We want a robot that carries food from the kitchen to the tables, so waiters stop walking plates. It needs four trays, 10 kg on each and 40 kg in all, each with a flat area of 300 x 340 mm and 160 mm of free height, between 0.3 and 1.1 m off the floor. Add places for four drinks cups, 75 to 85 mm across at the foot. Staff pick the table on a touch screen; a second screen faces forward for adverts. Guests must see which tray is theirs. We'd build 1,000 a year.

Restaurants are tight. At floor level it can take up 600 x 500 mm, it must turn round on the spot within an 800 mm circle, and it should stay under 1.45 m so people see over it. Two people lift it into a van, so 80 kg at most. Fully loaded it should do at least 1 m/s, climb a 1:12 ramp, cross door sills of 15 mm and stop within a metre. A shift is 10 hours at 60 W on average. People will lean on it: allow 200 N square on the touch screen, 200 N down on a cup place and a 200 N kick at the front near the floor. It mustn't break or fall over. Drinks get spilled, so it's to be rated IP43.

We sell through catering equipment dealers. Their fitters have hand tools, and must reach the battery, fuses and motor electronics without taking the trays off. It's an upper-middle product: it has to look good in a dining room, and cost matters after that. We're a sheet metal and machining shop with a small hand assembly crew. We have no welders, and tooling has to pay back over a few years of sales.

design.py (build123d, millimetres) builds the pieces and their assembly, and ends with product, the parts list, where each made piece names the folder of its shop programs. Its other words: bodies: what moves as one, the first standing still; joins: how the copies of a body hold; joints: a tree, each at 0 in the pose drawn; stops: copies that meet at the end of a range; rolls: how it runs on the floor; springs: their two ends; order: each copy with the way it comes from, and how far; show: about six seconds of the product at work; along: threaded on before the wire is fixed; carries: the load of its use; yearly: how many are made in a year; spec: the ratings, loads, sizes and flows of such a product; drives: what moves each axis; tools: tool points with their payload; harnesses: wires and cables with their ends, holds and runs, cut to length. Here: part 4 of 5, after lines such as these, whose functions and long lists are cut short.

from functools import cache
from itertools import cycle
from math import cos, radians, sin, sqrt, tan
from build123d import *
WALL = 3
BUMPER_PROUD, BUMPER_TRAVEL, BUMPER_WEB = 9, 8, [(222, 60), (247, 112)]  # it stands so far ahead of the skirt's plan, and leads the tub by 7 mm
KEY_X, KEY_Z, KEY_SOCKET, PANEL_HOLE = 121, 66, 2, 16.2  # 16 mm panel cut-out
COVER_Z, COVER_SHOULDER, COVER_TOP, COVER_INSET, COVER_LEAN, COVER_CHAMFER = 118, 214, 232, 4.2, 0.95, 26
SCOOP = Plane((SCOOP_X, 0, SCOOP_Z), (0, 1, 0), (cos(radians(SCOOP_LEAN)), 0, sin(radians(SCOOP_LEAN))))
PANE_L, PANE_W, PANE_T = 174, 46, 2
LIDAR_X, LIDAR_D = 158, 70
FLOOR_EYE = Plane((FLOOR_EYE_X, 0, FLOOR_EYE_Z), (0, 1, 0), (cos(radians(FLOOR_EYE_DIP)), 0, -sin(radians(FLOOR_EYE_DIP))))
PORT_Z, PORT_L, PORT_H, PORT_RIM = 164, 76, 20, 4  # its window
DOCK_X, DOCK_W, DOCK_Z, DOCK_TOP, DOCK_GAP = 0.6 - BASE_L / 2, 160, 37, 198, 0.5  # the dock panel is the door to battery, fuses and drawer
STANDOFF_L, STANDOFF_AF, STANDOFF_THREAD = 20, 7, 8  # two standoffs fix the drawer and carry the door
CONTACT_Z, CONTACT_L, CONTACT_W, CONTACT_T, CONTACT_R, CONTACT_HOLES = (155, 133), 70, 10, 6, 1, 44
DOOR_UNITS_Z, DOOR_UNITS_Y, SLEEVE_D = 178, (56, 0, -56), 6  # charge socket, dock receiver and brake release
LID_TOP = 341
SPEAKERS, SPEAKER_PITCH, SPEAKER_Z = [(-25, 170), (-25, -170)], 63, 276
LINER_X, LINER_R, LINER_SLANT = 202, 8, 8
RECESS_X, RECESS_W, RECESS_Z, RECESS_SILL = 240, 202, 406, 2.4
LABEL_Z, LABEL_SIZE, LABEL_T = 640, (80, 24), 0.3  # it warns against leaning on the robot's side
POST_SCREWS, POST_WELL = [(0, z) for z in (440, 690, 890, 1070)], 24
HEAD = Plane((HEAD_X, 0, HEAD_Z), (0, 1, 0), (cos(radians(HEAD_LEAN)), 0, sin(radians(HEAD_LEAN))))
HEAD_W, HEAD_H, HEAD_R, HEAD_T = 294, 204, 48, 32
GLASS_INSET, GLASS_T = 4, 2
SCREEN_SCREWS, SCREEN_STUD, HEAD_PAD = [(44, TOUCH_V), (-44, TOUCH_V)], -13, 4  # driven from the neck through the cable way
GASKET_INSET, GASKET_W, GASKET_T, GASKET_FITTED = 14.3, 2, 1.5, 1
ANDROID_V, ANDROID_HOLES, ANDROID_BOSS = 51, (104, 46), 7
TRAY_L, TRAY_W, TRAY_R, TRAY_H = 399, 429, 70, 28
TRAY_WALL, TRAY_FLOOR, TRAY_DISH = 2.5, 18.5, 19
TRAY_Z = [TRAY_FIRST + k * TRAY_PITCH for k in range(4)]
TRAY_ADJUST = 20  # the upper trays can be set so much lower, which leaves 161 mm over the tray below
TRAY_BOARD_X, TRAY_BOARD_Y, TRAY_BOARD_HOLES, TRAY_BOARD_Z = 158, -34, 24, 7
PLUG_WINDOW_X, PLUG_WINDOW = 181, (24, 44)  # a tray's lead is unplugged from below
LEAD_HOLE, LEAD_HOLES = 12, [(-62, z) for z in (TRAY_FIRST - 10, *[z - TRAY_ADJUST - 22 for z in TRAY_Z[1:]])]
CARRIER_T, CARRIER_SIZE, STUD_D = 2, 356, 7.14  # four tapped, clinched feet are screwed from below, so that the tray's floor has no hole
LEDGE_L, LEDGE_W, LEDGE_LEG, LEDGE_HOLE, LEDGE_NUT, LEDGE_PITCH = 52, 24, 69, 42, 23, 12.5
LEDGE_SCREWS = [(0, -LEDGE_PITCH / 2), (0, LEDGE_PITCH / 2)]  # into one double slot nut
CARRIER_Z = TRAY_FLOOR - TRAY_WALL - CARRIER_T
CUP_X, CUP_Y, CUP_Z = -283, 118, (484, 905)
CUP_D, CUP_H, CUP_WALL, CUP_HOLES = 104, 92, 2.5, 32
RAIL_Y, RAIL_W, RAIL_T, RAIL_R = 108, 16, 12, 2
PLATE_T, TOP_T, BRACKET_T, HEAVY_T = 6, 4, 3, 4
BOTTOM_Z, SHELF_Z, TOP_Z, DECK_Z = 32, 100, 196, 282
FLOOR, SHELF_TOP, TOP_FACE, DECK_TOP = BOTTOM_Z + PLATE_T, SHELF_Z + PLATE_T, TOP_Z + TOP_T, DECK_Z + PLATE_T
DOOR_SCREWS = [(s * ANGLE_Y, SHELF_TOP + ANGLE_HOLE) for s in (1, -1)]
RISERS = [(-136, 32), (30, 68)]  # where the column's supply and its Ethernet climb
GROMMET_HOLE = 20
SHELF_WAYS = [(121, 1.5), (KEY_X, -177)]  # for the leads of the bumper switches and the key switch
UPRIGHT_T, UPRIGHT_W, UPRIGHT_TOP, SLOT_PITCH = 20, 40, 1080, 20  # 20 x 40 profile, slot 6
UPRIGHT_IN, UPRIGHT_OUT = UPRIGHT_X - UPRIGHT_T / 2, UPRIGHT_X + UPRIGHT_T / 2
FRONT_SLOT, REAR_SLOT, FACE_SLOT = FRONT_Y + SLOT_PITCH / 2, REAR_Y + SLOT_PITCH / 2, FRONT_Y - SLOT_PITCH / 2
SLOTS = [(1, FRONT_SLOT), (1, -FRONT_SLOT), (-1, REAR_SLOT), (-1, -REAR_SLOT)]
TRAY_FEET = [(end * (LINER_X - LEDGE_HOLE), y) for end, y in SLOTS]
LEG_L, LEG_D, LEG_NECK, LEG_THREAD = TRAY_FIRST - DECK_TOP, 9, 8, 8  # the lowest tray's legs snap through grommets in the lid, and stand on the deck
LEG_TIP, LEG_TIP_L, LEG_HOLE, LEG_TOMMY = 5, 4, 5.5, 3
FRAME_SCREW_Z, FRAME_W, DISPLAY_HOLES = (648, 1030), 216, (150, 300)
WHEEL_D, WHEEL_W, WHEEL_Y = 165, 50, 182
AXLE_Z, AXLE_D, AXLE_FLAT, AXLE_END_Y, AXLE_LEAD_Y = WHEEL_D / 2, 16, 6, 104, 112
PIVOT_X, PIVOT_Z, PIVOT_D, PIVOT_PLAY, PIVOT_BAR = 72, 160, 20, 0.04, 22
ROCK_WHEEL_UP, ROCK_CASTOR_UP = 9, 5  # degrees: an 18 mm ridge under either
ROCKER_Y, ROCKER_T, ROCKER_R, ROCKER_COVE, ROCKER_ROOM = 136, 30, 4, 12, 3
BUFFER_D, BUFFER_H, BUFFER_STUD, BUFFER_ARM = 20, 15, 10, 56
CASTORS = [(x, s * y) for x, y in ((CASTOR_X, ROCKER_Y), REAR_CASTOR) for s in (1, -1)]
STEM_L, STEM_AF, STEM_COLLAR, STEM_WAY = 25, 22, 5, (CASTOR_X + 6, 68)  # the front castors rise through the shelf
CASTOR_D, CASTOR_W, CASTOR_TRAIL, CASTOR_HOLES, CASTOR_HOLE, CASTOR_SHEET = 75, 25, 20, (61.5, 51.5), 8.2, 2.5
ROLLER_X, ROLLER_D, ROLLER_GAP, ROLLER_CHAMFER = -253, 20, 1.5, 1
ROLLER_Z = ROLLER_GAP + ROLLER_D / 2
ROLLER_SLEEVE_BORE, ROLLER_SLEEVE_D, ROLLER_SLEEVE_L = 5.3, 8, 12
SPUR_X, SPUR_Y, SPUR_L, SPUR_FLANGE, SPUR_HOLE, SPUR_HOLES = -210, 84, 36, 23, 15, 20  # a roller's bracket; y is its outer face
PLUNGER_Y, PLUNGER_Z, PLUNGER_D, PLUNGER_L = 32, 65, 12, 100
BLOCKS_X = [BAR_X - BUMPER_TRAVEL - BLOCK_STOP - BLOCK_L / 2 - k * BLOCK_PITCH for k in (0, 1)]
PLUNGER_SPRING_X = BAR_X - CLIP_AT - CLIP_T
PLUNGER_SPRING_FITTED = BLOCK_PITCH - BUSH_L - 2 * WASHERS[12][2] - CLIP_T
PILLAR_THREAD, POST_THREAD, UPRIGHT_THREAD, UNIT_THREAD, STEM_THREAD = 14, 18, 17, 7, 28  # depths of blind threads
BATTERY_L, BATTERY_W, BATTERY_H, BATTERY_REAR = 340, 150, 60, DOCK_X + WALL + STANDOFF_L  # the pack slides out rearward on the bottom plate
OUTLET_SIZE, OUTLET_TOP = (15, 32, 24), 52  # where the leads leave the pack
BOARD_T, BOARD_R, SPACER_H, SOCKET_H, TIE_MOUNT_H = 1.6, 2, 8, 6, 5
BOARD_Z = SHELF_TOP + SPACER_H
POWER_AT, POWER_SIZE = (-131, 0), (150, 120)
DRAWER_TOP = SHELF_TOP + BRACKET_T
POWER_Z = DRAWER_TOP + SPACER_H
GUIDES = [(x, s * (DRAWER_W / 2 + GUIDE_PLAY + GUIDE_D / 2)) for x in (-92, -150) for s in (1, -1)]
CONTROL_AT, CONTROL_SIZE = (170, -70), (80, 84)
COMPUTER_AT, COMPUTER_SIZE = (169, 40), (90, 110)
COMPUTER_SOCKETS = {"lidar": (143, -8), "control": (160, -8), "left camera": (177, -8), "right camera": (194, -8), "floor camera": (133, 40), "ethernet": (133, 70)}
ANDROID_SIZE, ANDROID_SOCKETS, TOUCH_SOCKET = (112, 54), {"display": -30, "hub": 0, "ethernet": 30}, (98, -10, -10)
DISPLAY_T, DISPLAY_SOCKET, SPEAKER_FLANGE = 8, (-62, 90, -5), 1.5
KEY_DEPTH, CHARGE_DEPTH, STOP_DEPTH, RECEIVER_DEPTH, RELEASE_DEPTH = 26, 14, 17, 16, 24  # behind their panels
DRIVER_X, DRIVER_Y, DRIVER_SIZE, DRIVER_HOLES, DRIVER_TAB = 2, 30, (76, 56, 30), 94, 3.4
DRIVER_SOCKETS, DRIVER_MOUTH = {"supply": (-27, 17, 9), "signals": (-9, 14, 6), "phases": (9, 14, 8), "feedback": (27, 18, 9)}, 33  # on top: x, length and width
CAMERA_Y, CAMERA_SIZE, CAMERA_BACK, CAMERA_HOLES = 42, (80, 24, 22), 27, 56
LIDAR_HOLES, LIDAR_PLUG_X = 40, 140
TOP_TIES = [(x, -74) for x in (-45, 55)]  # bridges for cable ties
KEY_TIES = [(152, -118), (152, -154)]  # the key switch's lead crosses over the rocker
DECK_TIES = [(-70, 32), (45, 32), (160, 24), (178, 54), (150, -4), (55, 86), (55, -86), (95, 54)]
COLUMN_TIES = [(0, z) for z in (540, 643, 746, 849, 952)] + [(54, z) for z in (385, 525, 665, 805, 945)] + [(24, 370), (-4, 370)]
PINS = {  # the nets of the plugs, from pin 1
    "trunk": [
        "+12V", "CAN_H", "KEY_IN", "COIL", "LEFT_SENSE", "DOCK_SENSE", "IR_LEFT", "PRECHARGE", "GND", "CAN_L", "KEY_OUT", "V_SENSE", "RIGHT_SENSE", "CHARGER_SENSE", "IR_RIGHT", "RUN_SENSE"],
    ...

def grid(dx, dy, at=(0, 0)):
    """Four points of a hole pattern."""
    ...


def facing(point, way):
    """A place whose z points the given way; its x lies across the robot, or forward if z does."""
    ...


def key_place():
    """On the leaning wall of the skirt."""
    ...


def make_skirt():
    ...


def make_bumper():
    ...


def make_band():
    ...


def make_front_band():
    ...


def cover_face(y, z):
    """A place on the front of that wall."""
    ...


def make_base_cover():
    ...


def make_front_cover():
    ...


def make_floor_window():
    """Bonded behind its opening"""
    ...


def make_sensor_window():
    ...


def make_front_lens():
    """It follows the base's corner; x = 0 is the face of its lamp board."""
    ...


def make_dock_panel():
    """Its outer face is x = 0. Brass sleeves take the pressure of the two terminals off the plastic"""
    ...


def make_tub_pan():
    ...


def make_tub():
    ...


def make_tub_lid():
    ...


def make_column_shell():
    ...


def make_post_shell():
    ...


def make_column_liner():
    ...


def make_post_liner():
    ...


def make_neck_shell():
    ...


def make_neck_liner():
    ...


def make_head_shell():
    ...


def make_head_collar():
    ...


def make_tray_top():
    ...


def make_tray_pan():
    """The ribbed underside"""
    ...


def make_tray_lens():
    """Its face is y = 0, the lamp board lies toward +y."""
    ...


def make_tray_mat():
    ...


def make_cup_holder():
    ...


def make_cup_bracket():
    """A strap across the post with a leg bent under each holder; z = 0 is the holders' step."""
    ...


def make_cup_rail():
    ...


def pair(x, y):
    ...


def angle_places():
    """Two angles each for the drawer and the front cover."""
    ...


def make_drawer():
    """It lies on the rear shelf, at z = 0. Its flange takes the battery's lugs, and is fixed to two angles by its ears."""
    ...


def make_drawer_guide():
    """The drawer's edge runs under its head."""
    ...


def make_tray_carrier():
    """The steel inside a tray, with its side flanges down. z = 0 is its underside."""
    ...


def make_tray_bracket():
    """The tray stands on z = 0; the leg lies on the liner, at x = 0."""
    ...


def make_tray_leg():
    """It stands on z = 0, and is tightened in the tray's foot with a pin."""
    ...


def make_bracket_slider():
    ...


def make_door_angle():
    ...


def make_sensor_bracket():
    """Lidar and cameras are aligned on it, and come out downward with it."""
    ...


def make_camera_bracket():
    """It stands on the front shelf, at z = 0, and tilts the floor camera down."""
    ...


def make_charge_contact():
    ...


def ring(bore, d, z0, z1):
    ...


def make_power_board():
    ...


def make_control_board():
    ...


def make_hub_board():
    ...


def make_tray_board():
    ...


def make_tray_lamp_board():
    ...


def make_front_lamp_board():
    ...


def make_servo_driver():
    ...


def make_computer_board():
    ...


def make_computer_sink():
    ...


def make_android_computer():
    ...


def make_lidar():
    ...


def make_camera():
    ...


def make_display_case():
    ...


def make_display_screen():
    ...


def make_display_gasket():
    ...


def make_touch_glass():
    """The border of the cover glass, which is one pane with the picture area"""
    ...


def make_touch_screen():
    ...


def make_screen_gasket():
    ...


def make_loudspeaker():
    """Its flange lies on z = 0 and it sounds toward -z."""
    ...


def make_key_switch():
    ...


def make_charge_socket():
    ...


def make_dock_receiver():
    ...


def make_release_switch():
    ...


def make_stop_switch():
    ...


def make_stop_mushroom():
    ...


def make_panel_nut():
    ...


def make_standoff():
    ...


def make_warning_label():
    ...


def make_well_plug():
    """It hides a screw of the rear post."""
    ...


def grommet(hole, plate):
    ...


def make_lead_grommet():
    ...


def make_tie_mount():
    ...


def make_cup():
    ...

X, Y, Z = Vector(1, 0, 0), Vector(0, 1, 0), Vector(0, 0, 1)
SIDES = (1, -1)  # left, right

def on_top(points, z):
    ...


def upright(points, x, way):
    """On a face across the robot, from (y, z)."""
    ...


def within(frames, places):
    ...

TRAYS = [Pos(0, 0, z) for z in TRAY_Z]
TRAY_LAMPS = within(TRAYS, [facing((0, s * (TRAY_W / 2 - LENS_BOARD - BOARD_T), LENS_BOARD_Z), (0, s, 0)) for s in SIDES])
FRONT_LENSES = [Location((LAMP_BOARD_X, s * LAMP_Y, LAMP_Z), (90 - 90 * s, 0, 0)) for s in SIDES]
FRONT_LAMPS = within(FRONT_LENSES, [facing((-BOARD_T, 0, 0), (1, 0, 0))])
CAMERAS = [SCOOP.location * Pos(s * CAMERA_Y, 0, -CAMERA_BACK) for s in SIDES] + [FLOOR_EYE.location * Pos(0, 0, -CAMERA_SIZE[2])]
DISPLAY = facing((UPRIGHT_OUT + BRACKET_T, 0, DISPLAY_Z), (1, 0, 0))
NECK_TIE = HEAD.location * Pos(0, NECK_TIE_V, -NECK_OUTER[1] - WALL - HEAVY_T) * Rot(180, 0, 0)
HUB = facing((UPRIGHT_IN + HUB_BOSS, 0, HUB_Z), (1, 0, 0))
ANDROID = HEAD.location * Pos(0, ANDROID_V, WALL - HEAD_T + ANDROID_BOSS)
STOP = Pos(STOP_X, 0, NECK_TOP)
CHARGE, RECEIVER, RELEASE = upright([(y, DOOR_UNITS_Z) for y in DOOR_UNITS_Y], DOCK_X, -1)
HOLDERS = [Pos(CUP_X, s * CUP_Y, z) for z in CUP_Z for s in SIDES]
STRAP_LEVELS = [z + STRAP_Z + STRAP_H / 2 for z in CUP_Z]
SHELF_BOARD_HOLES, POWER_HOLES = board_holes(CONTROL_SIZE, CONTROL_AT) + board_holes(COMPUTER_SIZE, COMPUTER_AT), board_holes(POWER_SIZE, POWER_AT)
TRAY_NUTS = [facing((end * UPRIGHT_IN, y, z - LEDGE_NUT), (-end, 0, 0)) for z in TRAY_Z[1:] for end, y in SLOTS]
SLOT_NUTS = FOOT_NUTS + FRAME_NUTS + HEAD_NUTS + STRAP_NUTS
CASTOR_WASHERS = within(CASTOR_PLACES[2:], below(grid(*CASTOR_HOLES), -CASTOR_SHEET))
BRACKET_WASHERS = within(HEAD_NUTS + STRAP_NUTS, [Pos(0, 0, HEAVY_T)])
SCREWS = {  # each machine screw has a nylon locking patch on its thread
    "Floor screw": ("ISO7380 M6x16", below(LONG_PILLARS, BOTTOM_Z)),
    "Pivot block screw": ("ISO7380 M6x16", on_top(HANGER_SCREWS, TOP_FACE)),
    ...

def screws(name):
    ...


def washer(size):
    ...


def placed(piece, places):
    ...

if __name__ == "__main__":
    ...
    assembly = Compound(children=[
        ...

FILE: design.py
        Pos(0, 0, SHELF_TOP) * make_drawer(),  # Drawer-1
        *placed(make_drawer_guide(), on_top(GUIDES, SHELF_TOP)),  # Drawer guide
        *placed(make_standoff(), upright(DOOR_SCREWS, BATTERY_REAR, -1)),  # Door standoff
        Pos(*POWER_AT, POWER_Z) * make_power_board(),  # Power board-1
        Pos(*CONTROL_AT, BOARD_Z) * make_control_board(),  # Control board-1
        HUB * make_hub_board(),  # Hub board-1
        *placed(ring(3.2, 6, 0, SPACER_H), on_top(SHELF_BOARD_HOLES, SHELF_TOP) + on_top(POWER_HOLES, DRAWER_TOP)),  # Spacer
        Pos(*COMPUTER_AT, BOARD_Z) * make_computer_board(),  # Navigation computer-1
        Pos(*COMPUTER_AT, BOARD_Z) * make_computer_sink(),  # Computer heat sink-1
        *placed(make_servo_driver(), on_top(pair(DRIVER_X, DRIVER_Y), DRAWER_TOP)),  # Servo driver
        Pos(LIDAR_X, 0, TOP_Z) * make_lidar(),  # Lidar-1
        Pos(LIDAR_X, 0, COVER_TOP - WALL / 2) * ring(LIDAR_D, LIDAR_D + 2 * GASKET_T, -GASKET_W / 2, GASKET_W / 2),  # Lidar seal-1
        Location() * make_sensor_bracket(),  # Sensor bracket-1
        Pos(0, 0, SHELF_TOP) * make_camera_bracket(),  # Camera bracket-1
        *placed(make_camera(), CAMERAS),  # Depth camera
        *placed(grommet(GROMMET_HOLE, TOP_T), on_top(RISERS, TOP_Z)),  # Top plate grommet
        *placed(grommet(GROMMET_HOLE, PLATE_T), on_top(RISERS, DECK_Z)),  # Deck grommet
        *placed(grommet(16, PLATE_T), on_top(SHELF_WAYS, SHELF_Z)),  # Shelf grommet
        *placed(make_lead_grommet(), upright(LEAD_HOLES, UPRIGHT_IN, -1)),  # Lead grommet
        *placed(grommet(LEAD_HOLE, WALL), on_top(TRAY_FEET, LID_TOP - WALL)),  # Lid grommet
        *placed(make_tie_mount(), upright(COLUMN_TIES, UPRIGHT_IN, 1) + [NECK_TIE]),  # Tie mount
        Pos(DOCK_X, 0, 0) * make_dock_panel(),  # Dock panel-1
        *placed(make_charge_contact(), upright([(0, z) for z in CONTACT_Z], DOCK_X, -1)),  # Charge contact
        *placed(ring(4.3, SLEEVE_D, 0, WALL), upright([(CONTACT_HOLES / 2, z) for z in CONTACT_Z], DOCK_X, 1)),  # Contact sleeve
        *placed(make_door_angle(), angle_places()),  # Door angle
        CHARGE * make_charge_socket(),  # Charge socket-1
        RECEIVER * make_dock_receiver(),  # Dock receiver-1
        RELEASE * make_release_switch(),  # Brake release switch-1
        key_place() * make_key_switch(),  # Key switch-1
        STOP * make_stop_switch(),  # Stop switch-1
        STOP * make_stop_mushroom(),  # Stop button-1
        *placed(make_panel_nut(), within([CHARGE, RECEIVER, RELEASE, key_place(), STOP], [Pos(0, 0, -WALL)])),  # Panel nut
        Location() * make_skirt(),  # Skirt-1
        Pos(BUMPER_PROUD, 0, 0) * make_bumper(),  # Bumper-1
        Location() * make_band(),  # Band-1
        Location() * make_front_band(),  # Front band-1
        Location() * make_base_cover(),  # Base cover-1
        Location() * make_front_cover(),  # Front cover-1
        cover_face(0, PORT_Z) * Pos(0, 0, -WALL - PANE_T) * make_floor_window(),  # Floor window-1
        SCOOP.location * make_sensor_window(),  # Sensor window-1
        *placed(make_front_lens(), FRONT_LENSES),  # Front lens
        *placed(make_front_lamp_board(), FRONT_LAMPS),  # Front lamp board
        Location() * make_tub_pan(),  # Tub pan-1
        *placed(make_loudspeaker(), on_top(SPEAKERS, SPEAKER_Z)),  # Loudspeaker
        Location() * make_tub(),  # Tub-1
        Location() * make_tub_lid(),  # Tub lid-1
        Location() * make_column_shell(),  # Column shell-1
        facing((RECESS_X, 0, LABEL_Z), (1, 0, 0)) * make_warning_label(),  # Warning label-1
        Location() * make_column_liner(),  # Column liner-1
        Location() * make_post_shell(),  # Post shell-1
        Location() * make_post_liner(),  # Post liner-1
        *placed(make_well_plug(), upright(POST_SCREWS, -LINER_X, 1)),  # Well plug
        Location() * make_neck_shell(),  # Neck shell-1
        Location() * make_neck_liner(),  # Neck liner-1
        DISPLAY * make_display_case(),  # Display case-1
        DISPLAY * make_display_screen(),  # Display screen-1
        DISPLAY * Pos(0, 0, DISPLAY_T) * make_display_gasket(),  # Display gasket-1
        HEAD.location * make_head_collar(),  # Head collar-1
        HEAD.location * make_head_shell(),  # Head shell-1
        ANDROID * make_android_computer(),  # Android computer-1
        HEAD.location * Pos(0, 0, -GLASS_T - GASKET_FITTED) * make_screen_gasket(),  # Screen gasket-1
        HEAD.location * make_touch_glass(),  # Touch glass-1
        HEAD.location * make_touch_screen(),  # Touch screen-1
        *placed(make_tray_top(), TRAYS),  # Tray top
        *placed(make_tray_pan(), TRAYS),  # Tray pan
        *placed(make_tray_carrier(), within(TRAYS, [Pos(0, 0, CARRIER_Z)])),  # Tray carrier
        *placed(ring(4, STUD_D, 0, CARRIER_Z + CARRIER_T), within(TRAYS, on_top(TRAY_FEET, 0))),  # Tray foot
        *placed(make_tray_leg(), on_top(TRAY_FEET, DECK_TOP)),  # Tray leg
        *placed(make_tray_bracket(), [Location((end * LINER_X, y, z), 90 - 90 * end) for z in TRAY_Z[1:] for end, y in SLOTS]),  # Tray bracket
        *placed(make_bracket_slider(), TRAY_NUTS),  # Bracket slider
        *placed(make_tray_mat(), within(TRAYS, [Pos(0, 0, TRAY_FLOOR)])),  # Tray mat
        *placed(make_tray_lens(), within(TRAYS, [Location((0, s * TRAY_W / 2), 90 + 90 * s) for s in SIDES])),  # Tray lens
        *placed(make_tray_lamp_board(), TRAY_LAMPS),  # Tray lamp board
        *placed(make_tray_board(), within(TRAYS, [Pos(TRAY_BOARD_X, TRAY_BOARD_Y, TRAY_BOARD_Z)])),  # Tray board
        *placed(make_cup_bracket(), [Pos(0, 0, z) for z in CUP_Z]),  # Cup bracket
        *placed(make_cup_rail(), on_top(pair(RAIL_T / 2 - UPRIGHT_OUT, RAIL_Y), STRAP_LEVELS[0])),  # Cup rail
        *placed(make_cup_holder(), HOLDERS),  # Cup holder
        *placed(make_cup(), within(HOLDERS[1::2], [Pos(0, 0, CUP_WALL)])),  # Cup
        *placed(washer(6), CASTOR_WASHERS),  # Castor washer
        *placed(washer(5), BRACKET_WASHERS),  # Bracket washer
        *screws("Floor screw"),  # Floor screw
        *screws("Pivot block screw"),  # Pivot block screw
        *screws("Pivot screw"),  # Pivot screw
        *screws("Cap screw"),  # Cap screw
        *screws("Battery guide screw"),  # Battery guide screw
        *screws("Battery screw"),  # Battery screw
        *screws("Castor screw"),  # Castor screw
        *screws("Roller screw"),  # Roller screw
        *screws("Roller bracket screw"),  # Roller bracket screw
        *screws("Shelf screw"),  # Shelf screw
        *screws("Top plate screw"),  # Top plate screw
        *screws("Guide screw"),  # Guide screw
        *screws("Post screw"),  # Post screw
        *screws("Board screw"),  # Board screw
        *screws("Power board screw"),  # Power board screw
        *screws("Driver screw"),  # Driver screw
        *screws("Angle screw"),  # Angle screw
        *screws("Door screw"),  # Door screw
        *screws("Contact screw"),  # Contact screw
        *screws("Block screw"),  # Block screw
        *screws("Stop screw"),  # Stop screw
        *screws("Switch screw"),  # Switch screw
        *screws("Plunger screw"),  # Plunger screw
        *screws("Lidar screw"),  # Lidar screw
        *screws("Camera screw"),  # Camera screw
        *screws("Sensor bracket screw"),  # Sensor bracket screw
        *screws("Camera bracket screw"),  # Camera bracket screw
        *screws("Cover screw"),  # Cover screw
        *screws("Front cover screw"),  # Front cover screw
        *screws("Band screw"),  # Band screw
        *screws("Skirt screw"),  # Skirt screw
        *screws("Bumper screw"),  # Bumper screw
        *screws("Lamp screw"),  # Lamp screw
        *screws("Speaker screw"),  # Speaker screw
        *screws("Tub screw"),  # Tub screw
        *screws("Lid screw"),  # Lid screw
        *screws("Upright screw"),  # Upright screw
        *screws("Foot deck screw"),  # Foot deck screw
        *screws("Foot screw"),  # Foot screw
        *screws("Liner screw"),  # Liner screw

        *screws("Tray bracket screw"),  # Tray bracket screw
        *screws("Carrier screw"),  # Carrier screw
        *screws("Frame screw"),  # Frame screw
        *screws("Head bracket screw"),  # Head bracket screw
        *screws("Cup bracket screw"),  # Cup bracket screw
        *screws("Tray screw"),  # Tray screw
        *screws("Tray board screw"),  # Tray board screw
        *screws("Hub screw"),  # Hub screw
        *screws("Android screw"),  # Android screw
        *screws("Display screw"),  # Display screw
        *screws("Head screw"),  # Head screw
        *screws("Screen screw"),  # Screen screw
        *screws("Neck screw"),  # Neck screw
        *screws("Column screw"),  # Column screw
        *screws("Post shell screw"),  # Post shell screw
        *screws("Rail screw"),  # Rail screw
        *screws("Holder screw"),  # Holder screw
    ])


# ---------------------------------------------------------------- the product


def made(name, material, finish, **more):
    return name, {"folder": name.lower().replace(" ", "_"), "material": material, "finish": finish, **more}


def bought(name, what, material, finish, grams, **more):
    return name, {"bought": what, "material": material, "finish": finish, "grams": grams, **more}


def thread(male, d, pitch, z0, z1, points=((0, 0),)):
    return [{"male": male, "d": d, "pitch": pitch, "from": [x, y, z0], "to": [x, y, z1]} for x, y in points]


def copies(name, first, last=None):
    return [f"{name}-{k}" for k in range(first, (last or first) + 1)]


def share(name, k, each):
    """The copies that belong to the k-th of several like sub-assemblies."""
    return copies(name, (k - 1) * each + 1, k * each)


def put(names, way=None, travel=60):
    names = [names] if isinstance(names, str) else names
    return {"put": names} if way is None else {"put": names, "from": list(way), "travel": travel}


def lead(names, *moves):
    """A step of several straight moves, from the place outward."""
    return {"put": [names] if isinstance(names, str) else names, "path": [list(move) for move in moves]}


def drive(name, first=1, last=None):
    """The steps that drive these screws, one for each direction."""
    standard, places = SCREWS[name]
    ways = {}
    for k in range(first, (last or len(places)) + 1):
        ways.setdefault(tuple(round(v, 4) for v in places[k - 1].z_axis.direction), []).append(f"{name}-{k}")
    return [put(names, way, 75) for way, names in ways.items()]


def group(name, *steps):
    return {"group": name, "steps": list(steps)}


WHITE, BLACK, GLOSS, BLUE = "#f2f4f7 plastic", "#16171a plastic", "#0c0d10 plastic", "#8fb8ff plastic"
STEEL, BAR_STEEL, SHAFT, STAINLESS, ZINC = "mild steel S235", "free-cutting steel 11SMnPb30", "hardened shaft steel", "stainless steel 303", "zinc steel"
ALLOY, PROFILE, SHEET_ALLOY = "aluminium 6061-T6", "aluminium 6063-T6", "aluminium 5052-H32"
ACETAL = "acetal (POM)"
HUB_MOTOR = "servo hub motor 6.5 inch, IP43 or better, 24 V 150 W, 5 N m, with 1024-line encoder, Hall sensors and spring-applied brake of 5 N m"
CASTOR = "swivel castor, plate 77 x 67, 75 x 25 polyurethane, 75 kg"
STEM_CASTOR = "swivel castor, stem M12 x 25 with locking patch, 75 x 25 polyurethane, trail 20, 75 kg"
COMPUTER = "navigation computer 12 V 12 W with heat sink"
STOP_BUTTON = "emergency stop button 16 mm, short body, 30 mm head, twist release, 2 NC"
AD_DISPLAY, TOUCH_PANEL = "LCD display module 15.6 inch, 12 V 8 W", "touch display 10.1 inch with bonded cover glass and two M4 studs, 3 W"
NECK_MOUNT = f"Tie mount-{len(COLUMN_TIES) + 1}"
MOTOR_FIXED = ["Motor stator", "Motor winding", "Brake magnet", "Encoder"]
MOTOR_TURNING = ["Motor shell", "Motor cover", "Motor magnets", "Motor back iron", "Brake disc", "Encoder ring", "Tyre"]

PIECES = dict([
    *[made(name, STEEL, ZINC) for name in ("Bottom plate", "Front shelf", "Rear shelf", "Top plate", "Upper deck", "Upright foot", "Head bracket")],
    *[made(name, STEEL, ZINC) for name in ("Axle cap", "Battery guide", "Sensor bracket", "Camera bracket", "Door angle", "Bracket slider", "Drawer")],
    *[made(name, STEEL, ZINC) for name in ("Left roller bracket", "Right roller bracket")],
    made("Anti-tip roller", ACETAL, BLACK, folder="anti_tip_roller"),
    *[made(name, STEEL, "black paint") for name in ("Tray carrier", "Tray bracket", "Cup bracket", "Bumper bar")],
    *[made(name, BAR_STEEL, ZINC) for name in ("Long pillar", "Short pillar")],
    made("Plunger", SHAFT, "ground steel"),
    made("Pivot shaft", STAINLESS, "stainless steel"),
    *[made(name, ALLOY, "aluminium") for name in ("Deck post", "Rocker", "Pivot block", "Plunger block", "Drawer guide", "Tray leg")],
    *[made(name, PROFILE, "aluminium") for name in ("Front upright", "Upright", "Cup rail")],
    made("Plunger spring", "spring steel", "blackened steel"),
    *[made(name, "ABS", WHITE) for name in ("Band", "Front band", "Tub", "Tub pan", "Column shell", "Post shell", "Neck shell", "Head shell", "Cup holder")],
    *[made(name, "ABS", BLACK) for name in ("Skirt", "Bumper", "Tub lid", "Column liner", "Post liner", "Neck liner", "Head collar")],
    *[made(name, "PC-ABS", BLACK) for name in ("Tray top", "Tray pan")],
    *[made(name, "PC", BLUE) for name in ("Tray lens", "Front lens")],
    *[made(name, "FR4", "green") for name in ("Power board", "Control board", "Hub board", "Tray board", "Tray lamp board", "Front lamp board")],
    *[made(name, "PC-ABS", GLOSS) for name in ("Base cover", "Front cover")],
    made("Dock panel", "PC-ABS V0", BLACK),
    *[made(name, "acrylic", "#1d2026 plastic") for name in ("Sensor window", "Floor window")],
    made("Tray mat", "silicone", "#232529 rubber"),
    made("Display frame", SHEET_ALLOY, "aluminium"),
    made("Charge contact", "brass C360", "nickel"),
    bought("Motor stator", HUB_MOTOR, "steel", "steel", 900),
    bought("Motor winding", HUB_MOTOR, "copper", "copper", 380),
    bought("Brake magnet", HUB_MOTOR, "steel", ZINC, 320),
    bought("Encoder", HUB_MOTOR, "FR4", "green", 20),
    bought("Bearing inner ring", HUB_MOTOR, "steel", "steel", 17),
    bought("Bearing outer ring", HUB_MOTOR, "steel", "steel", 23),
    bought("Brake disc", HUB_MOTOR, "steel", "blackened steel", 60),
    bought("Encoder ring", HUB_MOTOR, "hard ferrite", "black ferrite", 5),
    bought("Motor magnets", HUB_MOTOR, "steel", "nickel", 225),
    bought("Motor back iron", HUB_MOTOR, "steel", "steel", 225),
    bought("Motor shell", HUB_MOTOR, "aluminium", "black paint", 495),
    bought("Motor cover", HUB_MOTOR, "aluminium", "black paint", 170),
    bought("Tyre", HUB_MOTOR, "rubber", "black rubber", 400),
    bought("Castor plate", CASTOR, ZINC, ZINC, 153),
    bought("Castor fork", CASTOR, ZINC, ZINC, 194),
    bought("Castor wheel", CASTOR, "rubber", "grey", 87),
    bought("Front castor stem", STEM_CASTOR, ZINC, ZINC, 62, threads=thread(True, 12, 1.75, 0, STEM_L)),
    bought("Front castor fork", STEM_CASTOR, ZINC, ZINC, 194),
    bought("Front castor wheel", STEM_CASTOR, "rubber", "grey", 87),
    bought("Roller sleeve", "round spacer M5 x 12, bore 5.3, outside 8, stainless", "stainless steel", "stainless steel", 2.7),
    bought("Roller washer", "large or penny washer ISO7093 M5, 15 x 1, zinc steel", ZINC, ZINC, 1.2),
    bought("Pivot bush", "flanged composite bush 20 x 23 x 11.5, flange 30", "steel", "steel", 12),
    bought("Pivot shim", "shim ring DIN 988 20 x 28 x 1, stainless", "stainless steel", "stainless steel", 2.4),
    bought("Pivot washer", "extra large plain washer for M8, 9 x 28 x 3, stainless", "stainless steel", "stainless steel", 13),
    ("Set screw", {"bought": "ISO4026 M6x8", "finish": "blackened steel"}),
    bought("Ball bush", "linear ball bush 12 x 21 x 30, standard, 410 N", "bearing steel", "ground steel", 32),
    bought("Circlip", "shaft circlip DIN 471 21 x 1.2, groove 20 x 1.3", "spring steel", "blackened spring steel", 1.4, flexible=True),
    ("E-clip", {"bought": "DIN6799 10", "finish": "blackened steel"}),
    bought("Buffer", "rubber stop buffer 20 x 15 with steel stud M6 x 10", "rubber", "black rubber", 11, threads=thread(True, 6, 1, 0, -BUFFER_STUD)),
    bought("Slot nut", "sliding T-slot nut with spring ball for profile 20, slot 6, M5", ZINC, ZINC, 2, threads=thread(False, 5, 0.8, -0.4, -5.3)),
    bought("Double slot nut", "sliding T-slot nut with spring ball for profile 20, slot 6, 25 long, 2 x M5", ZINC, ZINC, 5, threads=thread(False, 5, 0.8, -0.4, -5.3, LEDGE_SCREWS)),
    ("Tray foot", {"bought": "STANDOFF M4x16", "finish": ZINC}),
    bought("Door standoff", "male-female hexagon standoff M4 x 20 + 8, 7 across flats, steel", ZINC, ZINC, 6.5,
           threads=thread(True, 4, 0.7, 0, -STANDOFF_THREAD) + thread(False, 4, 0.7, STANDOFF_L, STANDOFF_L - STANDOFF_THREAD)),
    bought("Bumper switch", "optical slot switch 5 V, 15 mm gap, IP43 or better, with leads", "PC", "black plastic", 6),
    bought("Battery", "LiFePO4 battery pack 25.6 V 25 Ah, IP66, with 60 A protection board, thermistor, CAN fuel gauge and XT60 lead", "aluminium", "dark grey paint", 6000),
    bought("Spacer", "round spacer M3 x 8, bore 3.2, outside 6, nylon", "PA6", "white plastic", 0.2),
    bought("Contact sleeve", "round spacer M4 x 3, bore 4.3, outside 6, brass", "brass", "nickel", 0.4),
    *[bought(name, "self-adhesive closed-cell EPDM foam sealing tape 2 x 1.5", "EPDM foam", "black rubber", 0.5) for name in ("Screen gasket", "Display gasket", "Lidar seal")],
    *[(name, {"bought": f"ISO7089 M{size}", "finish": ZINC}) for name, size in (("Plunger washer", 12), ("Castor washer", 6), ("Bracket washer", 5))],
    bought("Navigation computer", COMPUTER, "FR4", "green", 90),
    bought("Computer heat sink", COMPUTER, "aluminium", "black paint", 160),
    bought("Android computer", "Android interface computer 12 V 6 W with wireless LAN, 4G, aerials and 2 x 10 W amplifier", "FR4", "green", 60),
    bought("Servo driver", "servo motor driver 24 V, 10 A, 25 A peak, CAN, with safe torque off, brake output and brake release input", "aluminium", "black paint", 210),
    bought("Lidar", "scanning lidar 5 V 2.5 W, 30 m", "PC", GLOSS, 190, threads=thread(False, 3, 0.5, 0, UNIT_THREAD, grid(LIDAR_HOLES, LIDAR_HOLES))),
    bought("Depth camera", "colour and depth camera, USB 5 V 2 W", "aluminium", "dark grey paint", 70, threads=thread(False, 3, 0.5, 0, UNIT_THREAD, [(s * CAMERA_HOLES / 2, -2) for s in SIDES])),
    bought("Display case", AD_DISPLAY, ZINC, "black paint", 650, threads=thread(False, 3, 0.5, 0, UNIT_THREAD, grid(*DISPLAY_HOLES))),
    bought("Display screen", AD_DISPLAY, "glass", "#3a5470 plastic", 400),
    bought("Touch glass", TOUCH_PANEL, "glass", "#1b1c1f plastic", 125),
    bought("Touch screen", TOUCH_PANEL, "glass", "#7f93bd plastic", 340, threads=thread(False, 4, 0.7, SCREEN_STUD, SCREEN_STUD + UNIT_THREAD, SCREEN_SCREWS)),
    bought("Loudspeaker", "full-range loudspeaker 74 x 74 x 34, 4 ohm, 10 W", ZINC, ZINC, 178),
    bought("Key switch", "key switch 16 mm, 30 V 1 A, with a JST XH socket", "zinc", "chrome", 35, threads=thread(True, 16, 1, 0, -12)),
    bought("Charge socket", "circular charge socket 16 mm, 2 poles, 10 A", "zinc", "nickel", 14, threads=thread(True, 16, 1, 0, -12)),
    bought("Dock receiver", "infrared beacon receiver 16 mm, two channels, 12 V 0.2 W, with leads", "PC", GLOSS, 8, threads=thread(True, 16, 1, 0, -12)),
    bought("Brake release switch", "key switch 16 mm, changeover, 30 V 2 A, key trapped while turned, with leads", "zinc", "chrome", 32, threads=thread(True, 16, 1, 0, -12)),
    bought("Stop switch", STOP_BUTTON, "PA6", "light grey plastic", 10, threads=thread(True, 16, 1, 0, -12)),
    bought("Stop button", STOP_BUTTON, "PA6", "#c0281e plastic", 6),
    bought("Panel nut", "panel nut M16 x 1, 19 across flats", "brass", "nickel", 3, threads=thread(False, 16, 1, 0, -3)),
    bought("Top plate grommet", "rubber grommet 20 x 16 for a 4 mm plate", "rubber", "black rubber", 2, flexible=True),
    bought("Deck grommet", "rubber grommet 20 x 16 for a 6 mm plate", "rubber", "black rubber", 2, flexible=True),
    bought("Shelf grommet", "rubber grommet 16 x 12 for a 6 mm plate", "rubber", "black rubber", 2, flexible=True),
    bought("Lead grommet", "membrane grommet 12 x 8 for a 3 mm panel", "rubber", "black rubber", 1, flexible=True),
    bought("Lid grommet", "rubber grommet 12 x 8 for a 3 mm panel", "rubber", "black rubber", 1, flexible=True),
    bought("Well plug", "push-in blanking plug 9.5, flat head 12", "LDPE", BLACK, 0.2),
    bought("Tie mount", "self-adhesive cable tie mount 19 x 19", "PA6", "white plastic", 1),
    bought("Warning label", "printed self-adhesive label 80 x 24, against leaning on the side", "PC", "#e8b923 plastic", 0.7),
    bought("Cup", "drink cup 0.9 l", "PP", "#d9cdbd plastic", 25, prop=True),
    *[(name, {"bought": standard, "finish": "blackened steel"}) for name, (standard, _) in SCREWS.items()],
])

BODIES = {
    "chassis": ["Bottom plate-1"],
    "bumper": ["Bumper-1", "Bumper bar-1", *copies("Bumper screw", 1, 4), *[copy for name in ("Plunger", "Plunger screw", "Plunger washer", "E-clip") for copy in copies(name, 1, 2)]],
}
JOINTS = [{"name": "bumper", "type": "slide", "on": "chassis", "moves": "bumper", "at": [BLOCKS_X[0], 0, PLUNGER_Z], "axis": [-1, 0, 0], "range": [0, BUMPER_TRAVEL]}]
STOPS = [{"joint": "bumper", "at": 0, "between": ["Plunger washer-1", "Ball bush-1"]}, {"joint": "bumper", "at": BUMPER_TRAVEL, "between": ["Bumper bar-1", "Stop screw-1"]}]
JOINS = [[copy, "Front cover-1", "glue"] for copy in ("Sensor window-1", "Floor window-1", *copies("Front lens", 1, 2))]
JOINS += [["Screen gasket-1", "Head shell-1", "glue"], ["Display gasket-1", "Display case-1", "glue"], ["Lidar seal-1", "Lidar-1", "glue"], ["Warning label-1", "Column shell-1", "glue"]]
JOINS += [["Cup-1", "Cup holder-2", "rests"], ["Cup-2", "Cup holder-4", "rests"]]
JOINS += [[mount, "Column liner-1", "glue"] for mount in copies("Tie mount", 1, len(COLUMN_TIES))] + [[NECK_MOUNT, "Head bracket-1", "glue"]]
JOINS += [[f"Tray mat-{k}", f"Tray top-{k}", "rests"] for k in range(1, 5)]
JOINS += [[foot, f"Tray carrier-{k}", "press"] for k in range(1, 5) for foot in share("Tray foot", k, 4)]
JOINS += [[f"Tray leg-{k}", f"Lid grommet-{k}", "snap"] for k in range(1, 5)]
JOINS += [[clip, f"Ball bush-{k}", "snap"] for k in range(1, 5) for clip in share("Circlip", k, 2)]
JOINS += [[cap, "Post liner-1", "press"] for cap in copies("Well plug", 1, len(POST_SCREWS))]
SPRINGS, DRIVES, ROLLING, SUBASSEMBLIES = [], [], [], []

for k, (s, side) in enumerate(zip(SIDES, ("left", "right")), 1):
    rocker, wheel = f"{side} suspension", f"{side} wheel"
    fixed = [f"{name}-{k}" for name in MOTOR_FIXED] + share("Bearing inner ring", k, 2)
    turning = [f"{name}-{k}" for name in MOTOR_TURNING] + share("Bearing outer ring", k, 2)
    bushes, clips, swing = share("Pivot bush", k, 2), share("Circlip", k, 4), [-ROCK_CASTOR_UP, ROCK_WHEEL_UP]
    BODIES[rocker] = [f"Rocker-{k}", f"Axle cap-{k}", f"Front castor stem-{k}", *bushes, *share("Cap screw", k, 2), *fixed]
    BODIES[wheel] = turning
    JOINTS += [
        {"name": rocker, "type": "hinge", "on": "chassis", "moves": rocker, "at": [PIVOT_X, s * ROCKER_Y, PIVOT_Z], "axis": [0, 1, 0], "range": swing, "holds_by": "load"},  # the floor sets it
        {"name": wheel, "type": "hinge", "on": rocker, "moves": wheel, "at": [0, s * WHEEL_Y, AXLE_Z], "axis": [0, 1, 0]},
    ]
    STOPS += [{"joint": rocker, "at": end, "between": [f"Rocker-{k}", buffer]} for end, buffer in zip(swing, share("Buffer", k, 2))]
    JOINS += [[bush, f"Rocker-{k}", "press"] for bush in bushes]
    SPRINGS.append(
        {"copy": f"Plunger spring-{k}", "from": ["bumper", [PLUNGER_SPRING_X, s * PLUNGER_Y, PLUNGER_Z]], "to": ["chassis", [PLUNGER_SPRING_X - PLUNGER_SPRING_FITTED, s * PLUNGER_Y, PLUNGER_Z]]})
    DRIVES.append({"joint": wheel, "by": [f"Motor stator-{k}", f"Motor shell-{k}"], "rated": 5, "peak": 15, "speed": 827, "brake": True})  # 1.19 m/s
    ROLLING.append([wheel, f"Tyre-{k}"])
    SUBASSEMBLIES += [
        group(
            f"{side} drive", put(f"Rocker-{k}"), put(bushes[0], -Y), put(bushes[1], Y), put(fixed + turning, -Z, 150), put(f"Axle cap-{k}", -Z), *drive("Cap screw", 2 * k - 1, 2 * k),
            put([f"Front castor {part}-{k}" for part in ("stem", "fork", "wheel")], -Z)),
        group(f"plunger block {k}", put(f"Plunger block-{k}"), put(share("Ball bush", k, 2), X), put(clips[::2], -X), put(clips[1::2], X)),
    ]

for k, (x, y) in enumerate(CASTORS):
    corner, castor, n = f"{'front' if x > 0 else 'rear'} {'left' if y > 0 else 'right'}", "Front castor" if x > 0 else "Castor", k % 2 + 1
    swivel, wheel = f"{corner} swivel", f"{corner} castor wheel"
    BODIES[swivel], BODIES[wheel] = [f"{castor} fork-{n}"], [f"{castor} wheel-{n}"]
    JOINTS += [
        {"name": swivel, "type": "hinge", "on": f"{corner.split()[1]} suspension" if x > 0 else "chassis", "moves": swivel, "at": [x, y, SHELF_Z - 10], "axis": [0, 0, 1]},
        {"name": wheel, "type": "hinge", "on": swivel, "moves": wheel, "at": [x - CASTOR_TRAIL, y, CASTOR_D / 2], "axis": [0, 1, 0]},
    ]
    ROLLING.append([wheel, f"{castor} wheel-{n}"])

# The anti-tip rollers run clear of a level floor
for k, (s, side) in enumerate(zip(SIDES, ("left", "right")), 1):
    roller = f"{side} anti-tip roller"
    BODIES[roller] = [f"Anti-tip roller-{k}"]
    JOINTS.append({"name": roller, "type": "hinge", "on": "chassis", "moves": roller, "at": [ROLLER_X, s * (SPUR_Y + ROLLER_SLEEVE_L / 2), ROLLER_Z], "axis": [0, 1, 0]})
    stack = [put(f"{name}-{k}", Y * s) for name in ("Roller sleeve", "Anti-tip roller", "Roller washer")]
    SUBASSEMBLIES.append(group(f"{side} roller bracket", put(f"{side.title()} roller bracket-1"), *stack, *drive("Roller screw", k, k)))

# The upper trays slide in the uprights' slots while the screws of their brackets are slack
TRAY_PARTS = {
    "Tray carrier": 1, "Tray top": 1, "Tray pan": 1, "Tray mat": 1, "Tray board": 1, "Tray lens": 2, "Tray lamp board": 2, "Lamp screw": 4, "Tray board screw": 2,
    "Tray screw": 6, "Tray foot": 4,
}
BRACKET_PARTS = {"Tray bracket": 4, "Bracket slider": 4, "Double slot nut": 4, "Tray bracket screw": 8, "Carrier screw": 4}
for k, z in enumerate(TRAY_Z[1:], 2):
    tray, height, slider = f"tray {k}", f"tray {k} height", share("Bracket slider", k - 1, 4)[0]
    BODIES[tray] = [copy for name, each in TRAY_PARTS.items() for copy in share(name, k, each)]
    BODIES[tray] += [copy for name, each in BRACKET_PARTS.items() for copy in share(name, k - 1, each)]
    JOINTS.append({"name": height, "type": "slide", "on": "chassis", "moves": tray, "at": [UPRIGHT_IN, FRONT_SLOT, z - LEDGE_NUT], "axis": [0, 0, 1], "range": [-TRAY_ADJUST, 0],
                   "holds_by": [slider, "Front upright-1"]})
    STOPS += [{"joint": height, "at": end, "between": [slider, "Column liner-1"]} for end in (0, -TRAY_ADJUST)]


def pillar_steps(k):
    """The pillars of the front (1) or rear (2) shelf."""
    return [put(share("Short pillar", k, 4), Z), *drive("Shelf screw", 4 * k - 3, 4 * k)]


def castor_steps():
    castors = [put([f"Castor {part}-{n}" for part in ("plate", "fork", "wheel")], -Z) for n in (1, 2)]
    washers = [lead(copies("Castor washer", 1, 8)[n::2], Z * -15, Y * 10 * s, Z * -100) for n, s in enumerate(SIDES)]
    return [*castors, *washers, *drive("Castor screw")]


def bracket_steps(k):
    """The four brackets of the k-th upper tray."""
    ends = [put(share(name, 2 * k - n, 2), way) for name in ("Bracket slider", "Tray bracket") for n, way in ((1, -X), (0, X))]
    return [*ends, *drive("Tray bracket screw", 8 * k - 7, 8 * k)]


def tray_steps(k):
    lamps = [group(f"tray lamp {n}", put(f"Tray lens-{n}"), put(f"Tray lamp board-{n}", Y * -s), *drive("Lamp screw", 2 * n - 1, 2 * n)) for n, s in zip((2 * k - 1, 2 * k), SIDES)]
    carrier = group(f"tray carrier {k}", put(f"Tray carrier-{k}"), put(share("Tray foot", k, 4), Z))
    tray = group(
        f"tray {k}", put(f"Tray pan-{k}"), put(f"Tray board-{k}", Z), *drive("Tray board screw", 2 * k - 1, 2 * k), put(f"@tray lamp {2 * k - 1}", Z), put(f"@tray lamp {2 * k}", Z),
        put(f"@tray carrier {k}", Z), put(f"Tray top-{k}", Z), *drive("Tray screw", 6 * k - 5, 6 * k))
    if k == 1:
        tray["steps"].append(put(copies("Tray leg", 1, 4), -Z))
        fitting = [lead("@tray 1", Z * (LEG_L + LEG_TIP_L), Y * -450)]
    else:
        fitting = [*bracket_steps(k - 1), put(f"@tray {k}", -Y, 450), *drive("Carrier screw", 4 * k - 7, 4 * k - 4)]
    return [*lamps, carrier, tray, *fitting, lead(f"Tray mat-{k}", Z * 20, Y * -450)]


ORDER = [
    *SUBASSEMBLIES,
    group("floor camera", put("Camera bracket-1"), put("Depth camera-3", FLOOR_EYE.z_dir), *drive("Camera screw", 5, 6)),
    group(
        "front shelf", put("Front shelf-1"), put(copies("Shelf grommet", 1, 2), Z), *pillar_steps(1), put(copies("Bumper switch", 1, 2), -Z), *drive("Switch screw"),
        put(copies("Spacer", 1, 8), Z), put("Control board-1", Z), put(["Navigation computer-1", "Computer heat sink-1"], Z), *drive("Board screw"),
        put(copies("Door angle", 3, 4), Z), *drive("Angle screw", 3, 4), put("@floor camera", Z), *drive("Camera bracket screw")),
    group(
        "bumper guide", put("@plunger block 1"), *drive("Stop screw"), put(copies("Plunger", 1, 2), X, 100), put("Bumper bar-1", X, 120), *drive("Plunger screw"), put(copies("Plunger washer", 1, 2), -X, 80),
        put("E-clip-1", Z), put("E-clip-2", Z), put(copies("Plunger spring", 1, 2), -X, 80), put(copies("Plunger washer", 3, 4), -X), put("@plunger block 2", -X)),
    group(
        "rear shelf", put("Rear shelf-1"), *pillar_steps(2), *castor_steps(), put(copies("Door angle", 1, 2), Z), *drive("Angle screw", 1, 2), put(copies("Drawer guide", 1, 4), Z), *drive("Guide screw")),
    group("drawer", put("Drawer-1"), put(copies("Servo driver", 1, 2), Z), *drive("Driver screw"), put(copies("Spacer", 9, 12), Z), put("Power board-1", Z), *drive("Power board screw")),
    group(
        "running gear", put("Pivot shaft-1"), put("Pivot block-1", Y), put("Pivot block-2", -Y), put(copies("Set screw", 1, 2), -Z), put("Pivot shim-1", Y), put("Pivot shim-2", -Y),
        put("@left drive", Y), put("@right drive", -Y), put("Pivot washer-1", Y), put("Pivot washer-2", -Y), *drive("Pivot screw")),
    group("sensors", put("Sensor bracket-1"), put(copies("Depth camera", 1, 2), SCOOP.z_dir), *drive("Camera screw", 1, 4), put("Lidar-1", Z), *drive("Lidar screw"), put("Lidar seal-1", Z)),
    group(
        "door", put("Dock panel-1"), put(copies("Charge contact", 1, 2), -X), put(copies("Contact sleeve", 1, 2), X), *drive("Contact screw"),
        put(["Charge socket-1", "Dock receiver-1", "Brake release switch-1"], -X), put(copies("Panel nut", 1, 3), X)),
    group(
        "upper chassis", put("Top plate-1"), put(copies("Top plate grommet", 1, 2), Z), put(copies("Deck post", 1, 4), Z), *drive("Post screw", 1, 4),
        put("@sensors", -Z, 100), *drive("Sensor bracket screw"), put(copies("Buffer", 1, 4), -Z),
        put("@front shelf", -Z, 100), put("@rear shelf", -Z, 100), *drive("Top plate screw", 1, 8), put("@bumper guide", -Z, 100), *drive("Block screw"),
        put("@running gear", -Z, 200), *drive("Pivot block screw")),
    *[group(f"front lamp {k}", put(f"Front lens-{k}"), put(f"Front lamp board-{k}", -X), *drive("Lamp screw", 15 + 2 * k, 16 + 2 * k)) for k in (1, 2)],
    group("front cover", put("Front cover-1"), put("Sensor window-1", SCOOP.z_dir), put("Floor window-1", -X, 100), put("@front lamp 1", -X, 100), put("@front lamp 2", -X, 100)),
    group("skirt", put("Skirt-1"), put("Key switch-1", key_place().z_axis.direction), put("Panel nut-4", -key_place().z_axis.direction)),
    group("tub pan", put("Tub pan-1"), put(copies("Loudspeaker", 1, 2), Z), *drive("Speaker screw")),
    group("tub lid", put("Tub lid-1"), put(copies("Lid grommet", 1, 4), Z)),
    group(
        "upper frame", put("Upper deck-1"), put(copies("Deck grommet", 1, 2), Z), put(copies("Front upright", 1, 2) + copies("Upright", 1, 2), Z), *drive("Upright screw"),
        put(copies("Slot nut", 1, len(SLOT_NUTS)) + copies("Double slot nut", 1, len(TRAY_NUTS)), Z, 800), put(copies("Upright foot", 1, 4), Z), *drive("Foot deck screw"), *drive("Foot screw")),
    group("column liner", put("Column liner-1"), put(copies("Lead grommet", 1, 4), -X), put(copies("Tie mount", 1, len(COLUMN_TIES)), X), put("Hub board-1", X), *drive("Hub screw")),
    group("display", put("Display frame-1"), put(["Display case-1", "Display screen-1"], X), *drive("Display screw"), put("Display gasket-1", X)),
    group("head bracket", put("Head bracket-1"), put(NECK_MOUNT, -HEAD.z_dir)),
    group("neck", put("Neck shell-1"), put(["Stop switch-1", "Stop button-1"], Z), put("Panel nut-5", -Z)),
    # lower chassis
    put("Bottom plate-1"), put(copies("Long pillar", 1, 4), Z), *drive("Floor screw"), put(copies("Battery guide", 1, 2), Z, 200), *drive("Battery guide screw"),
    put("@upper chassis", Z, 220), *drive("Top plate screw", 9, 12), put("@drawer", -X, 320), put(copies("Door standoff", 1, 2), -X),
    # upper frame; the base's two risers are then dropped through it, and plugged through the doorway and the open front
    put("Base cover-1", Z, 180), *drive("Cover screw"), put("@tub pan", Z), put("@upper frame", Z), *drive("Post screw", 5, 8), *drive("Tub screw"),
    # base covers
    put("@front cover", X, 120), *drive("Front cover screw"), put("Front band-1", X, 280), *drive("Band screw"), put("Band-1", -X, 280),
    put("@skirt", -Z, 100), *drive("Skirt screw"), put("Bumper-1", -Z, 100), *drive("Bumper screw"),
    # the anti-tip rollers lie under the skirt, and go on after it
    put("@left roller bracket", -Z, 120), put("@right roller bracket", -Z, 120), *drive("Roller bracket screw"),
    # liners, and the upper trays from the top down
    put("Tub-1", Z, 820), put("@column liner", Z, 800), put("Post liner-1", Z, 800), *drive("Liner screw"),
    *[step for k in (4, 3, 2) for step in tray_steps(k)],
    # head, display, lid, lowest tray and shells
    put("@head bracket", X, 150), put(copies("Bracket washer", 1, 4), X), *drive("Head bracket screw"), put("@neck", HEAD.z_dir, 150), put("Head collar-1", HEAD.z_dir), put("Head shell-1", HEAD.z_dir), *drive("Head screw"),
    put("Android computer-1", HEAD.z_dir), *drive("Android screw"), put("@display", X), *drive("Frame screw"),
    lead("@tub lid", Z * 45, Y * -450), *drive("Lid screw"), *tray_steps(1),
    put("Screen gasket-1", HEAD.z_dir), put(["Touch glass-1", "Touch screen-1"], HEAD.z_dir), *drive("Screen screw"),
    put("Column shell-1", X, 120), *drive("Column screw"), put("Warning label-1", X), lead("Neck liner-1", X * -24, Z * -25, Y * -400), *drive("Neck screw"),
    put(copies("Cup bracket", 1, 2), -X), put(copies("Bracket washer", 5, 8), -X), *drive("Cup bracket screw"), put("Post shell-1", -X, 150), *drive("Post shell screw"), put(copies("Well plug", 1, 4), X),
    put("Cup rail-1", Y, 130), put("Cup rail-2", -Y, 130), *drive("Rail screw"), put(copies("Cup holder", 1, 4), -X, 120), lead(copies("Holder screw", 1, 8), Z * 130, X * -100),
    # the pack goes in last, through the doorway
    put("Battery-1", -X, 450), *drive("Battery screw"), put("@door", -X), *drive("Door screw"), put(copies("Cup", 1, 2), Z, 100),
]

# ---------------------------------------------------------------- wiring
#
# Supply rails
#   BATTERY      25.6 V from the pack, 15 A running and 42 A for seconds at peak torque, on the battery lead; the pack's own board cuts off at 60 A
#   DRIVE_LEFT, DRIVE_RIGHT  25.6 V behind a 20 A fuse and a 30 A relay each, 6.4 A running and 19 A at peak torque, on the drive supply leads
#   +24V         25.6 V behind the main relay that the key switch closes, and that a latch on the control board drops at 5% charge until the key is turned off and on, 3 A and 7.5 A fused; feeds both converters and the stop loop
#   +12V         1.9 A from the power board, on the trunk: control board, front lamps, navigation computer; and to the dock receiver
#   +12V_COLUMN  3.7 A from a 5 A converter, on the riser: hub board, tray lamps, both screens, Android computer with its amplifier at full power
#   +5V          from the control board for the bumper switches; from the navigation computer for lidar and cameras; from each driver for its encoder
#   STOP_IN, STOP_OUT  25.6 V from +24V through a 1.1 A fuse and the stop button; the brake release switch passes it on either as RUN or as RELEASE
#   RUN          0.12 A for the coils of the drive, enable and precharge relays, and through the enable relay as ENABLE, on the drive signal leads
#   RELEASE      0.7 A for both brakes, on the drive signal leads
#   DOCK, CHARGER  29.2 V 7 A from outside, through a diode each and a 10 A fuse to the pack
# Consumers and inputs
#   hub motors             phases from their servo driver on the motor's power cable
#   encoders, Hall, brakes to their servo driver on the motor's feedback cable; the brake closes when the driver loses its torque enable or its supply
#   servo drivers          commanded by the control board over CAN; they brake with the rated 5 N m at most, as the brakes do, and give their peak only to climb a sill
#   precharge              a relay that the control board closes for a second feeds each driver from behind its own fuse, through 47 ohm and a 0.1 A PTC
#   stop button            one contact in the stop loop, which at once takes away torque enable, precharge and brake release and drops both drive relays; the other is read by the hub board
#   drive relays           the enable relay drops with them; the control board reads the voltage behind each before it precharges, and won't start with one welded
#   brake release switch   keyed; it takes RUN away and feeds both brakes, only with the main key on and the stop button up; the control board reads RUN
#   battery                reports charge, current and temperature over CAN
#   dock and charger       the control board reads both voltages and the dock receiver's two channels, and doesn't drive with the charger plugged in
#   bumper switches        inputs of the control board, which can drop the drive relays too
#   lidar, cameras         serial and USB to the navigation computer, which reaches the Android computer over Ethernet
#   loudspeakers           from the Android computer's amplifier through the hub board
# Wires that cross a cut edge of the frame are held off it, or lie in a braid or a sleeve
# Inside the braids, the CAN and loudspeaker wires are twisted in pairs


def socket(copy, ref, **more):
    return {"board": copy, "ref": ref, **more}


def plug(copy, by, at, out, row=None, **more):
    return {"on": copy, "by": by, "at": list(at), "out": list(out), **({} if row is None else {"row": list(row)}), **more}


def tie(copy, at, along=X, **more):
    return {"tie": copy, "at": list(at), "along": list(along), **more}


def tape(copy, at, along, **more):
    return {"by": "tape", "on": copy, "at": list(at), "along": list(along), **more}


def deck_tie(k, rise, **more):
    return tie("Upper deck-1", (*DECK_TIES[k - 1], DECK_TOP + rise), **more)


def bracket_tape(y, rise):
    return tape("Head bracket-1", (UPRIGHT_OUT - rise, y, UPRIGHT_TOP + 5), Z)


def column_tie(k, rise):
    return tie(f"Tie mount-{k}", (UPRIGHT_IN + TIE_MOUNT_H + rise, *COLUMN_TIES[k - 1]), Z)


def wires(nets, a, b, size, amps, first=1):
    """Pin for pin from a to b; only supply, return and the stop loop carry current."""
    signals = cycle(("yellow", "green", "white", "blue", "orange", "grey", "brown", "violet"))
    colours = ["black" if net == "GND" else "red" if net[0] == "+" or len(nets) == 2 and "GND" in nets else next(signals) for net in nets]
    loads = [amps if colour in ("red", "black") or len(nets) == 2 else LOOP_AMPS.get(net, 0.05) for net, colour in zip(nets, colours)]
    return [[net, f"{a}.{k + first}", f"{b}.{k + 1}", f"{size} {colour}", load] for k, (net, colour, load) in enumerate(zip(nets, colours, loads))]


def cores(nets, amps):
    colours = ("red", "black", "yellow", "green", "blue", "white", "grey", "brown", "orange", "violet")
    return [[net, str(k), net, colour, amps] for k, (net, colour) in enumerate(zip(nets, colours), 1)]


def covered(cover, *via):
    return {"via": list(via), "cover": cover}


def simple_lead(name, after, a, b, way, nets, size, amps, cover="twisted", **holds):
    return {"name": name, "after": after, "ends": {"a": a, "b": b}, "holds": holds, "runs": [covered(cover, "a", *way, "b")], "wires": wires(nets, "a", "b", size, amps)}


def data_cable(name, after, a, b, way, kind, d, amps, **holds):
    return {"name": name, "after": after, "ends": {"a": a, "b": b}, "holds": holds, "runs": [["a", *way, "b"]], "cables": [{"kind": kind, "d": d, "from": "a", "to": "b", "amps": amps}]}


def in_head(u, v, w):
    return list(HEAD.from_local_coords((u, v, w)))


def computer_plug(name, by):
    return plug("Navigation computer-1", by, (*COMPUTER_SOCKETS[name], BOARD_Z + BOARD_T + SOCKET_H), Z, X)


def android_plug(name, by, **more):
    return plug("Android computer-1", by, in_head(ANDROID_SOCKETS[name], ANDROID_V - ANDROID_SIZE[1] / 2, ANDROID_PLUG_W), -HEAD.y_dir, Y, **more)


def battery_plug(y, pitch):
    return plug("Battery-1", "lead", (BATTERY_REAR - 9, y, FLOOR + OUTLET_TOP), Z, Y, pitch=pitch)


def door_plug(copy, by, place, depth, pitch):
    return plug(copy, by, (place * Pos(0, 0, -depth)).position, X, Y, pitch=pitch)


def through_liner(k):
    """The way of the k-th tray's lead: through its grommet, and up through the window in the tray's pan."""
    y, z = LEAD_HOLES[k - 1]
    return [UPRIGHT_IN + 8, y, z], [LINER_X, y, z], [PLUG_WINDOW_X + 5, TRAY_BOARD_Y - 6, TRAY_Z[k - 1]]


def driver_plug(k, name, by):
    return plug(f"Servo driver-{k}", by, (DRIVER_X + DRIVER_SOCKETS[name][0], SIDES[k - 1] * DRIVER_Y, DRAWER_TOP + DRIVER_MOUTH), Z, Y, keyed=INLET_KEY)


def deck_plug(by, ties, out, mate):
    """One half of a plug pair between two ties on the deck, where the tower parts from the base."""
    x, y = (sum(DECK_TIES[k - 1][axis] for k in ties) / 2 for axis in (0, 1))
    return plug("Upper deck-1", by, (x, y, DECK_TOP + 4), out, Y, mates=mate)


POWER, CONTROL, HUB_BOARD, CHASSIS = "Power board-1", "Control board-1", "Hub board-1", "@upper chassis"
INLET_KEY = "numbered flags"
LOOP_AMPS = {"STOP_IN": 0.7, "STOP_OUT": 0.7, "RELEASE": 0.7, "RUN": 0.12, "COIL": 0.1}
ANDROID_PLUG_W = WALL - HEAD_T + ANDROID_BOSS + BOARD_T + SOCKET_H / 2

HARNESSES = [
    simple_lead("Battery lead", "Battery screw-2", socket(POWER, "J1"), battery_plug(6, 7), [115], ["GND", "BATTERY"], "AWG12 silicone", 15, "braid"),
    simple_lead("Battery data lead", "Battery screw-2", socket(POWER, "J10"), battery_plug(-9, 1.5), [90], PINS["can"], "AWG24", 0.05),
    simple_lead("Charge socket lead", "Battery screw-2", socket(POWER, "J5", keyed=INLET_KEY), door_plug("Charge socket-1", "solder", CHARGE, CHARGE_DEPTH, 5), [115], ["GND", "CHARGER"], "AWG16 silicone", 7, "braid"),
    simple_lead("Dock receiver lead", "Battery screw-2", socket(POWER, "J11"), door_plug("Dock receiver-1", "lead", RECEIVER, RECEIVER_DEPTH, 1.5), [120], PINS["receiver"], "AWG26", 0.02),

    simple_lead("Brake release lead", "Battery screw-2", socket(POWER, "J12"), door_plug("Brake release switch-1", "lead", RELEASE, RELEASE_DEPTH, 2), [110], PINS["release"], "AWG24", 0.7),
    {
        "name": "Dock lead", "after": "Battery screw-2",
        "ends": {"a": socket(POWER, "J4", keyed=INLET_KEY), **{end: plug(f"Contact screw-{n}", "ring M4", (DOCK_X + WALL, CONTACT_HOLES / 2, z), -Y, X) for end, n, z in zip(("plus", "minus"), (1, 3), CONTACT_Z)}},
        "runs": [["a", 145, "plus"], ["a", 145, "minus"]],
        "wires": [["DOCK", "a.2", "plus.1", "AWG16 silicone red", 7], ["GND", "a.1", "minus.1", "AWG16 silicone black", 7]],
    },
    simple_lead(
        "Trunk", "@drawer", socket(POWER, "J7"), socket(CONTROL, "J1"), [100, "rear", 102, "front", 125], PINS["trunk"], "AWG24", 1.9, "braid",
        rear=tie("Top plate-1", (*TOP_TIES[0], TOP_Z - 4)), front=tie("Top plate-1", (*TOP_TIES[1], TOP_Z - 4))),
    simple_lead("Computer lead", "Board screw-8", socket(CONTROL, "J2"), computer_plug("control", "JST XH 4"), [48], PINS["computer"], "AWG22", 1.8, "sleeve"),
    simple_lead(
        "Key switch lead", "Top plate screw-8", socket(CONTROL, "J5"),  # the switch is plugged from below, between tyre and castor
        plug("Key switch-1", "JST XH 2", (key_place() * Pos(0, 0, -KEY_DEPTH - KEY_SOCKET)).position, -key_place().z_axis.direction, X, after="Skirt screw-6"),
        [85, "inner", 37, "outer", 160, [*SHELF_WAYS[1], SHELF_TOP + 20], [*SHELF_WAYS[1], SHELF_Z]], PINS["key"], "AWG24", 0.05,
        **{name: tie("Top plate-1", (*at, TOP_Z - 1.6), Y) for name, at in zip(("inner", "outer"), KEY_TIES)}),
    simple_lead(
        "Left front lamp lead", CHASSIS, socket(CONTROL, "J6", keyed="either fits"), socket("Front lamp board-1", "J1"), [105, "bracket", 118, [222, 76, 152]], PINS["lamp"], "AWG26", 0.02, "sleeve",
        bracket=tape("Camera bracket-1", (215, 46, 148), Y)),
    simple_lead("Right front lamp lead", CHASSIS, socket(CONTROL, "J7", keyed="either fits"), socket("Front lamp board-2", "J1"), [130], PINS["lamp"], "AWG26", 0.02, "sleeve"),
    data_cable("Lidar cable", "Top plate screw-8", computer_plug("lidar", "JST GH 6"), plug("Lidar-1", "JST GH 6", (LIDAR_PLUG_X, 0, TOP_Z), -Z, X), [72], "6x0.14 cable", 4, 0.5),
    data_cable(
        "Floor camera cable", "Camera bracket screw-2", {**computer_plug("floor camera", "JST GH 5"), "keyed": "numbered flags"},
        plug("Depth camera-3", "JST GH 5", (CAMERAS[2] * Pos(0, -2)).position, -FLOOR_EYE.z_dir, Y), [125], "USB cable", 2.8, 0.4),
    simple_lead(
        "Base riser", "Tub screw-4", socket(POWER, "J6"), deck_plug("Micro-Fit 2x3", (1, 2), -X, "Riser.a"), [245, [*RISERS[0], TOP_Z], [*RISERS[0], DECK_TOP], [-112, 32, 310], "d1", 52],
        PINS["riser"], "AWG20", 3.7, "braid", d1=deck_tie(1, 3.3)),
